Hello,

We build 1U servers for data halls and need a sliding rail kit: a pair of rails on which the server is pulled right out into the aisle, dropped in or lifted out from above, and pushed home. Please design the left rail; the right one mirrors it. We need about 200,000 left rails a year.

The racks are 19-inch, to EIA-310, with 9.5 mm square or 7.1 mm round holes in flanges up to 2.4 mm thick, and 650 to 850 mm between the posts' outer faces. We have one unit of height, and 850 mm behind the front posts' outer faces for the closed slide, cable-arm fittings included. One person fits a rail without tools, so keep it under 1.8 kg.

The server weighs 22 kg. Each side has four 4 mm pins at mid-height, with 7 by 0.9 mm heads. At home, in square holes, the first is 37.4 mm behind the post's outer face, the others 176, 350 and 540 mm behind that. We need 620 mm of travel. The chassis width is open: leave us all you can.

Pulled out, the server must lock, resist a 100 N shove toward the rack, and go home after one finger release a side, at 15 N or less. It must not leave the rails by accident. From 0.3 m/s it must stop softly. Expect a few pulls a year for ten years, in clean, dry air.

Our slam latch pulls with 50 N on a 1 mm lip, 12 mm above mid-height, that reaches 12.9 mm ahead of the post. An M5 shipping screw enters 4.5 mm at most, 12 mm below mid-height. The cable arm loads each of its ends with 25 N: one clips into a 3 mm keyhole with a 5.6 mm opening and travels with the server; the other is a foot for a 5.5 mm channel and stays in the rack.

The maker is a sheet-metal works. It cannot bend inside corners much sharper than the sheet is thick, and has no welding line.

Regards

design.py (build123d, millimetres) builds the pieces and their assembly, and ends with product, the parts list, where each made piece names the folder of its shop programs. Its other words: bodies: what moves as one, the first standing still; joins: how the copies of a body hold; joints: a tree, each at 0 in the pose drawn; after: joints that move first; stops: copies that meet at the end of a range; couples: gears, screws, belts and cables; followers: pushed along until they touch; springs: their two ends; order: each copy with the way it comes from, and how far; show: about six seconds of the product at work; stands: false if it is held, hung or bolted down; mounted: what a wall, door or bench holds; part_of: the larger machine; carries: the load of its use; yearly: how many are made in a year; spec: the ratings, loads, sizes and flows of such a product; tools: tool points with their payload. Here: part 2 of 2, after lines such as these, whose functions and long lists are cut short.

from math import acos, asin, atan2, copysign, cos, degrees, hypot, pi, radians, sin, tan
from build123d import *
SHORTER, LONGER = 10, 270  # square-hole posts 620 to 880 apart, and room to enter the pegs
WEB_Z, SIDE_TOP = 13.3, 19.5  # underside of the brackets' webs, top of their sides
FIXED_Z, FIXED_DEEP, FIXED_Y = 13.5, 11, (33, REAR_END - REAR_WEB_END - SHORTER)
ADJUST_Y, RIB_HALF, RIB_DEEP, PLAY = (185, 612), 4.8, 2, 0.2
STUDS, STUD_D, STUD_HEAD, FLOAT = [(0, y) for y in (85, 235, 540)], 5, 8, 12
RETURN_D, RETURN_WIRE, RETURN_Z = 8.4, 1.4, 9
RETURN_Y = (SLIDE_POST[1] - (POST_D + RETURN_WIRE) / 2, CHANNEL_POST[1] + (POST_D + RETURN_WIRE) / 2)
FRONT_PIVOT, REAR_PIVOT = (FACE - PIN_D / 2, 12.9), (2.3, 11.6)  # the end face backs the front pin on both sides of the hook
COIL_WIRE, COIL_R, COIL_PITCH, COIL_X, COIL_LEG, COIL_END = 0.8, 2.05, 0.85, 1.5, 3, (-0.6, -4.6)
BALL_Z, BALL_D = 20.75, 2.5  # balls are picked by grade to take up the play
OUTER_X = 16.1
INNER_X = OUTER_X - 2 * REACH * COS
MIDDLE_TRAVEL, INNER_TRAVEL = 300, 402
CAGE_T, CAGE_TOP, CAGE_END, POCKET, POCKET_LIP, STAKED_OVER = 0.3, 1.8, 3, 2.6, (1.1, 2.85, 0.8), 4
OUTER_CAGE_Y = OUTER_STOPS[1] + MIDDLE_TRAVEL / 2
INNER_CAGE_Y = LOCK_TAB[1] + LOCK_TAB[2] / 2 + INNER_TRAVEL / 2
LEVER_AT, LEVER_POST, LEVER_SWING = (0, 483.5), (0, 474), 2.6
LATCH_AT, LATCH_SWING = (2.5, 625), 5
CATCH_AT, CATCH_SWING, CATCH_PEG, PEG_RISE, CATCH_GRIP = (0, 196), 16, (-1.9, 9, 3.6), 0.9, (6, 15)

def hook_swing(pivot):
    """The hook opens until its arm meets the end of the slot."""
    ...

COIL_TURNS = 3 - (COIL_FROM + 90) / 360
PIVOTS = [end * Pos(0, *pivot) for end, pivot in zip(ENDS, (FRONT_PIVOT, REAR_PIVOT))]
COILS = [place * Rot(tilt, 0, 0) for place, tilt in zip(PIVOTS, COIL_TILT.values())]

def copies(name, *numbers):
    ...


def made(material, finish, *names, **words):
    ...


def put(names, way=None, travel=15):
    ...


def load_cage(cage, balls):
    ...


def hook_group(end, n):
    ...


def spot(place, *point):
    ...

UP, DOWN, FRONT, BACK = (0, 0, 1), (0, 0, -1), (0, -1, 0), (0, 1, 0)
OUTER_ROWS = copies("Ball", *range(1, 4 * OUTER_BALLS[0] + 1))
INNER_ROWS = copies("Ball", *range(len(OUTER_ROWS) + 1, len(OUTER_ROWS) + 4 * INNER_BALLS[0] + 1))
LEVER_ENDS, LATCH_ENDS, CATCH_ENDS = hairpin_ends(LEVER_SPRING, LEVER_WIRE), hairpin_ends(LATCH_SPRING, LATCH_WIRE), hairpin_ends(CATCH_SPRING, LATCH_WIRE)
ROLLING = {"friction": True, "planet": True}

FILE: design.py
FASTENED = {
    "Front bracket-1": [*copies("Peg", 1, 2), *copies("Channel rivet", 1, 2, 3, 4)],
    "Latch cover-1": ["Threaded insert-1", "Front bracket-1"],
    "Fixed channel-1": [*copies("Channel rivet", 1, 2, 3, 4), "Spring post-2"],
    "Rear bracket-1": [*copies("Peg", 3, 4), *copies("Channel rivet", 5, 6, 7, 8)],
    "Adjusting channel-1": copies("Channel rivet", 5, 6, 7, 8),
    "Outer member-1": [*copies("Guide stud", 1, 2, 3), "Spring post-1", *copies("Arm rivet", 1, 2)],
    "Outer arm bracket-1": copies("Arm rivet", 1, 2),
    "Middle member-1": copies("Shoulder rivet", 1, 2),
    "Inner member-1": [*copies("Shoulder rivet", 3, 4, 5, 6), *copies("Arm rivet", 3, 4)],
    "Inner arm bracket-1": copies("Arm rivet", 3, 4),
}

product = {
    "name": "1U drop-in sliding server rail, left",
    "yearly": 200000,
    "pieces": {
        **made("structural steel S355", "zinc steel", "Fixed channel", "Rear bracket", "Latch cover", "Outer arm bracket"),
        **made("structural steel S355", "zinc steel", "Adjusting channel", "Outer member", "Middle member", "Inner member", "Front bracket", set=True),
        **made("steel DC01", "zinc steel", "Inner arm bracket", "Middle latch", "Server catch"),
        **made("steel DC01", "zinc steel", "Outer cage", "Inner cage", set=True),
        **made("cold-heading steel C10C", "zinc steel", "Peg", "Threaded insert", "Channel rivet", "Arm rivet", "Shoulder rivet", "Guide stud", "Spring post", set=True),
        **made("case-hardening steel 16MnCr5", "zinc steel", "Front hook", "Rear hook", "Hook pin", "Lock lever"),
        **made("stainless spring steel 301", "stainless steel", "Hook spring", "Lever spring", "Latch spring"),
        **made("spring steel", "zinc steel", "Return spring"),
        **made("acetal (POM)", "#3f6fb0 plastic", "Front tab", "Rear tab", "Button"),
        **made("acetal (POM)", "#dedad0 plastic", "Guide"),
        "Ball": {"bought": f"BALL {BALL_D}"},
    },
    "bodies": {
        "frame": ["Front bracket-1", "Fixed channel-1"],
        "rear": ["Adjusting channel-1", "Rear bracket-1", *copies("Peg", 3, 4), *copies("Channel rivet", 5, 6, 7, 8), "Hook pin-2", "Hook spring-2"],
        "front hook": ["Front hook-1", "Front tab-1"],
        "rear hook": ["Rear hook-1", "Rear tab-1"],
        "outer": ["Outer member-1", "Outer arm bracket-1", *FASTENED["Outer member-1"]],
        "outer cage": ["Outer cage-1", *OUTER_ROWS[1:]],
        "outer ball": OUTER_ROWS[:1],
        "middle": ["Middle member-1", *copies("Guide", 1, 2), "Latch spring-1", *FASTENED["Middle member-1"]],
        "latch": ["Middle latch-1"],
        "inner cage": ["Inner cage-1", *INNER_ROWS[1:]],
        "inner ball": INNER_ROWS[:1],
        "inner": ["Inner member-1", "Inner arm bracket-1", "Lever spring-1", "Latch spring-2", *FASTENED["Inner member-1"]],
        "catch": ["Server catch-1"],
        "lever": ["Lock lever-1", "Button-1"],
    },
    "joins": [
        *[[fastener, piece, "stake"] for piece, fasteners in FASTENED.items() for fastener in fasteners],
        ["Hook pin-1", "Latch cover-1", "press"], ["Hook pin-2", "Rear bracket-1", "press"],
        ["Front tab-1", "Front hook-1", "overmould"], ["Rear tab-1", "Rear hook-1", "overmould"], ["Button-1", "Lock lever-1", "overmould"],
        ["Guide-1", "Middle member-1", "snap"], ["Guide-2", "Middle member-1", "snap"],
    ],
    "joints": [
        # The posts keep the depth. Its last 12 serve only to enter the pegs, and need the float at 0
        {"name": "depth", "type": "slide", "on": "frame", "moves": "rear", "at": [0, ADJUST_Y[1], WEB_Z], "axis": BACK, "range": [-SHORTER, LONGER]},
        {"name": "front hook", "type": "hinge", "on": "frame", "moves": "front hook", "at": spot(PIVOTS[0], 0, 0, 0), "axis": [-1, 0, 0], "range": [0, hook_swing(FRONT_PIVOT)]},
        {"name": "rear hook", "type": "hinge", "on": "rear", "moves": "rear hook", "at": spot(PIVOTS[1], 0, 0, 0), "axis": [1, 0, 0], "range": [0, hook_swing(REAR_PIVOT)]},
        {"name": "float", "type": "slide", "on": "frame", "moves": "outer", "at": [*STUDS[1], FIXED_Z], "axis": FRONT, "range": [0, FLOAT]},
        {"name": "middle", "type": "slide", "on": "outer", "moves": "middle", "at": [0, OUTER_CAGE_Y, BALL_Z], "axis": FRONT, "range": [0, MIDDLE_TRAVEL]},
        {"name": "outer cage", "type": "slide", "on": "outer", "moves": "outer cage", "at": [0, OUTER_CAGE_Y, BALL_Z], "axis": FRONT, "range": [0, MIDDLE_TRAVEL / 2]},
        {"name": "inner", "type": "slide", "on": "middle", "moves": "inner", "at": [0, INNER_CAGE_Y, BALL_Z], "axis": FRONT, "range": [0, INNER_TRAVEL]},
        {"name": "inner cage", "type": "slide", "on": "middle", "moves": "inner cage", "at": [0, INNER_CAGE_Y, BALL_Z], "axis": FRONT, "range": [0, INNER_TRAVEL / 2]},
        {"name": "outer ball", "type": "hinge", "on": "outer cage", "moves": "outer ball", "at": [-OUTER_X, OUTER_CAGE_Y + CAGE_END, BALL_Z], "axis": DOWN},
        {"name": "inner ball", "type": "hinge", "on": "inner cage", "moves": "inner ball", "at": [-INNER_X, INNER_CAGE_Y + CAGE_END, BALL_Z], "axis": DOWN},
        {"name": "latch", "type": "hinge", "on": "middle", "moves": "latch", "at": [*LATCH_AT, BALL_Z], "axis": UP, "range": [0, LATCH_SWING]},
        {"name": "catch", "type": "hinge", "on": "inner", "moves": "catch", "at": [*CATCH_AT, BALL_Z], "axis": DOWN, "range": [0, CATCH_SWING], "after": {"middle": MIDDLE_TRAVEL, "inner": INNER_TRAVEL}},
        {"name": "release", "type": "hinge", "on": "inner", "moves": "lever", "at": [*LEVER_AT, BALL_Z], "axis": DOWN, "range": [0, LEVER_SWING]},
    ],
    "couples": [
        {"follows": "outer ball", "drive": "middle", "ratio": degrees(1 / BALL_D), "between": [OUTER_ROWS[0], "Middle member-1"], **ROLLING},
        {"follows": "outer cage", "drive": "middle", "ratio": 0.5, "between": [OUTER_ROWS[0], "Outer member-1"], **ROLLING},
        {"follows": "inner ball", "drive": "inner", "ratio": degrees(1 / BALL_D), "between": [INNER_ROWS[0], "Inner member-1"], **ROLLING},
        {"follows": "inner cage", "drive": "inner", "ratio": 0.5, "between": [INNER_ROWS[0], "Middle member-1"], **ROLLING},
    ],
    "followers": [
        # The tab lifts the lever only on the way out; on the way in it locks until a finger lifts the button
        {"joint": "release", "between": ["Lock lever-1", "Middle member-1"], "toward": -1},
        {"joint": "latch", "between": ["Middle latch-1", "Inner member-1", "Outer member-1"], "toward": 1},
    ],
    "stops": [
        {"joint": "depth", "at": -SHORTER, "between": ["Rear bracket-1", "Fixed channel-1"]},
        {"joint": "depth", "at": LONGER, "between": ["Adjusting channel-1", "Guide stud-3"]},
        *[{"joint": "float", "at": at, "between": ["Guide stud-1", "Fixed channel-1"]} for at in (0, FLOAT)],
        {"joint": "middle", "at": 0, "between": ["Guide-2", "Outer arm bracket-1"]},
        {"joint": "middle", "at": MIDDLE_TRAVEL, "between": ["Middle member-1", "Outer member-1"]},
        *[{"joint": "inner", "at": 0, "between": ["Inner member-1", stop]} for stop in ("Guide-1", "Outer arm bracket-1")],  # the bracket only with the middle member home
        {"joint": "inner", "at": INNER_TRAVEL, "between": ["Lock lever-1", "Middle member-1"]},
        *[{"joint": "catch", "at": at, "between": ["Server catch-1", "Inner member-1"]} for at in (0, CATCH_SWING)],
    ],
    "springs": [
        {"copy": "Return spring-1", "from": ["outer", [0, RETURN_Y[0], RETURN_Z]], "to": ["frame", [0, RETURN_Y[1], RETURN_Z]]},
        *[{"copy": f"Hook spring-{n}", "from": [body, spot(coil, COIL_X + COIL_PITCH * COIL_TURNS, COIL_LEG, -COIL_R)], "to": [hook, spot(coil, 0, *COIL_END)]} for n, body, hook, coil in zip((1, 2), ("frame", "rear"), ("front hook", "rear hook"), COILS)],
        {"copy": "Lever spring-1", "from": ["inner", LEVER_ENDS[0]], "to": ["lever", LEVER_ENDS[1]]},
        {"copy": "Latch spring-1", "from": ["middle", LATCH_ENDS[1]], "to": ["latch", LATCH_ENDS[0]]},
        {"copy": "Latch spring-2", "from": ["inner", CATCH_ENDS[1]], "to": ["catch", CATCH_ENDS[0]]},
    ],
    "order": [
        {"group": "cover", "steps": [put("Latch cover-1"), put("Threaded insert-1", BACK)]},
        hook_group("Front", 1),
        hook_group("Rear", 2),
        {"group": "rear", "steps": [put("Rear bracket-1"), put(copies("Peg", 3, 4), FRONT), put("@Rear hook", BACK, 30), put("Hook pin-2", (1, 0, 0), 45), put("Adjusting channel-1", DOWN), put(copies("Channel rivet", 5, 6, 7, 8), DOWN)]},
        {"group": "outer cage", "steps": load_cage("Outer cage-1", OUTER_ROWS)},
        {"group": "inner cage", "steps": load_cage("Inner cage-1", INNER_ROWS)},
        {"group": "middle", "steps": [put("Middle member-1"), put("Middle latch-1", UP), put("Latch spring-1", UP), put(FASTENED["Middle member-1"], UP), put("Guide-2", BACK)]},
        {"group": "lever", "steps": [put("Lock lever-1"), put("Button-1", DOWN), put("Lever spring-1", DOWN)]},
        {"group": "inner", "steps": [
            put("Inner member-1"), put("@lever", BACK, 370), put("Server catch-1", DOWN), put("Latch spring-2", FRONT, 180), put(copies("Shoulder rivet", 3, 4, 5, 6), DOWN),
            put("Inner arm bracket-1", UP), put(copies("Arm rivet", 3, 4), DOWN), put("@inner cage", FRONT, 470)]},
        put("Front bracket-1"), put(copies("Peg", 1, 2), BACK), put("@cover", FRONT), put("@Front hook", FRONT, 30), put("Hook pin-1", (1, 0, 0), 45),
        put("Fixed channel-1", BACK, 40), put([*copies("Channel rivet", 1, 2, 3, 4), "Spring post-2"], DOWN),
        put("Outer member-1", UP), put([*copies("Guide stud", 1, 2, 3), "Spring post-1"], DOWN), put("Return spring-1", DOWN),
        put("@rear", BACK, 540),
        put("@outer cage", FRONT, 540), put("@middle", BACK, 850),
        put("Outer arm bracket-1", UP), put(copies("Arm rivet", 1, 2), UP),
        put("@inner", FRONT, 750), put("Guide-1", FRONT, 45),
    ],

    "show": [
        {"move": {"depth": 90, "front hook": 15, "rear hook": 12}, "seconds": 0.7}, {"move": {"front hook": 0, "rear hook": 0}, "seconds": 0.2},
        {"move": {"middle": MIDDLE_TRAVEL}, "seconds": 0.9}, {"move": {"inner": INNER_TRAVEL}, "seconds": 1.1}, {"move": {"float": FLOAT}, "seconds": 0.15}, {"move": {"float": 0}, "seconds": 0.25},
        {"move": {"catch": CATCH_SWING}, "seconds": 0.3}, {"move": {"catch": 0}, "seconds": 0.2},
        {"move": {"inner": 0}, "seconds": 1.1}, {"move": {"middle": 0}, "seconds": 0.9}, {"move": {"depth": 0}, "seconds": 0.5},
    ],
    "carries": [{"on": ["Inner member-1"], "newtons": 123, "way": [1, 0, 0]}],  # half of a server of 25 kg, downward in the rack
    "stands": False,
    "mounted": copies("Peg", 1, 2, 3, 4),
    "part_of": "19 inch server rack",
    "spec": {
        "mates": [["Front bracket-1", "rack 19 rail"]],
        "swap": {"pull": FRONT, "grip": "Front tab-1", "release": "front hook", "tools": False},  # the rear hook is freed by its own tab in the same way
        "rated_kg": 25,
        "grams": 1600,
    },
}
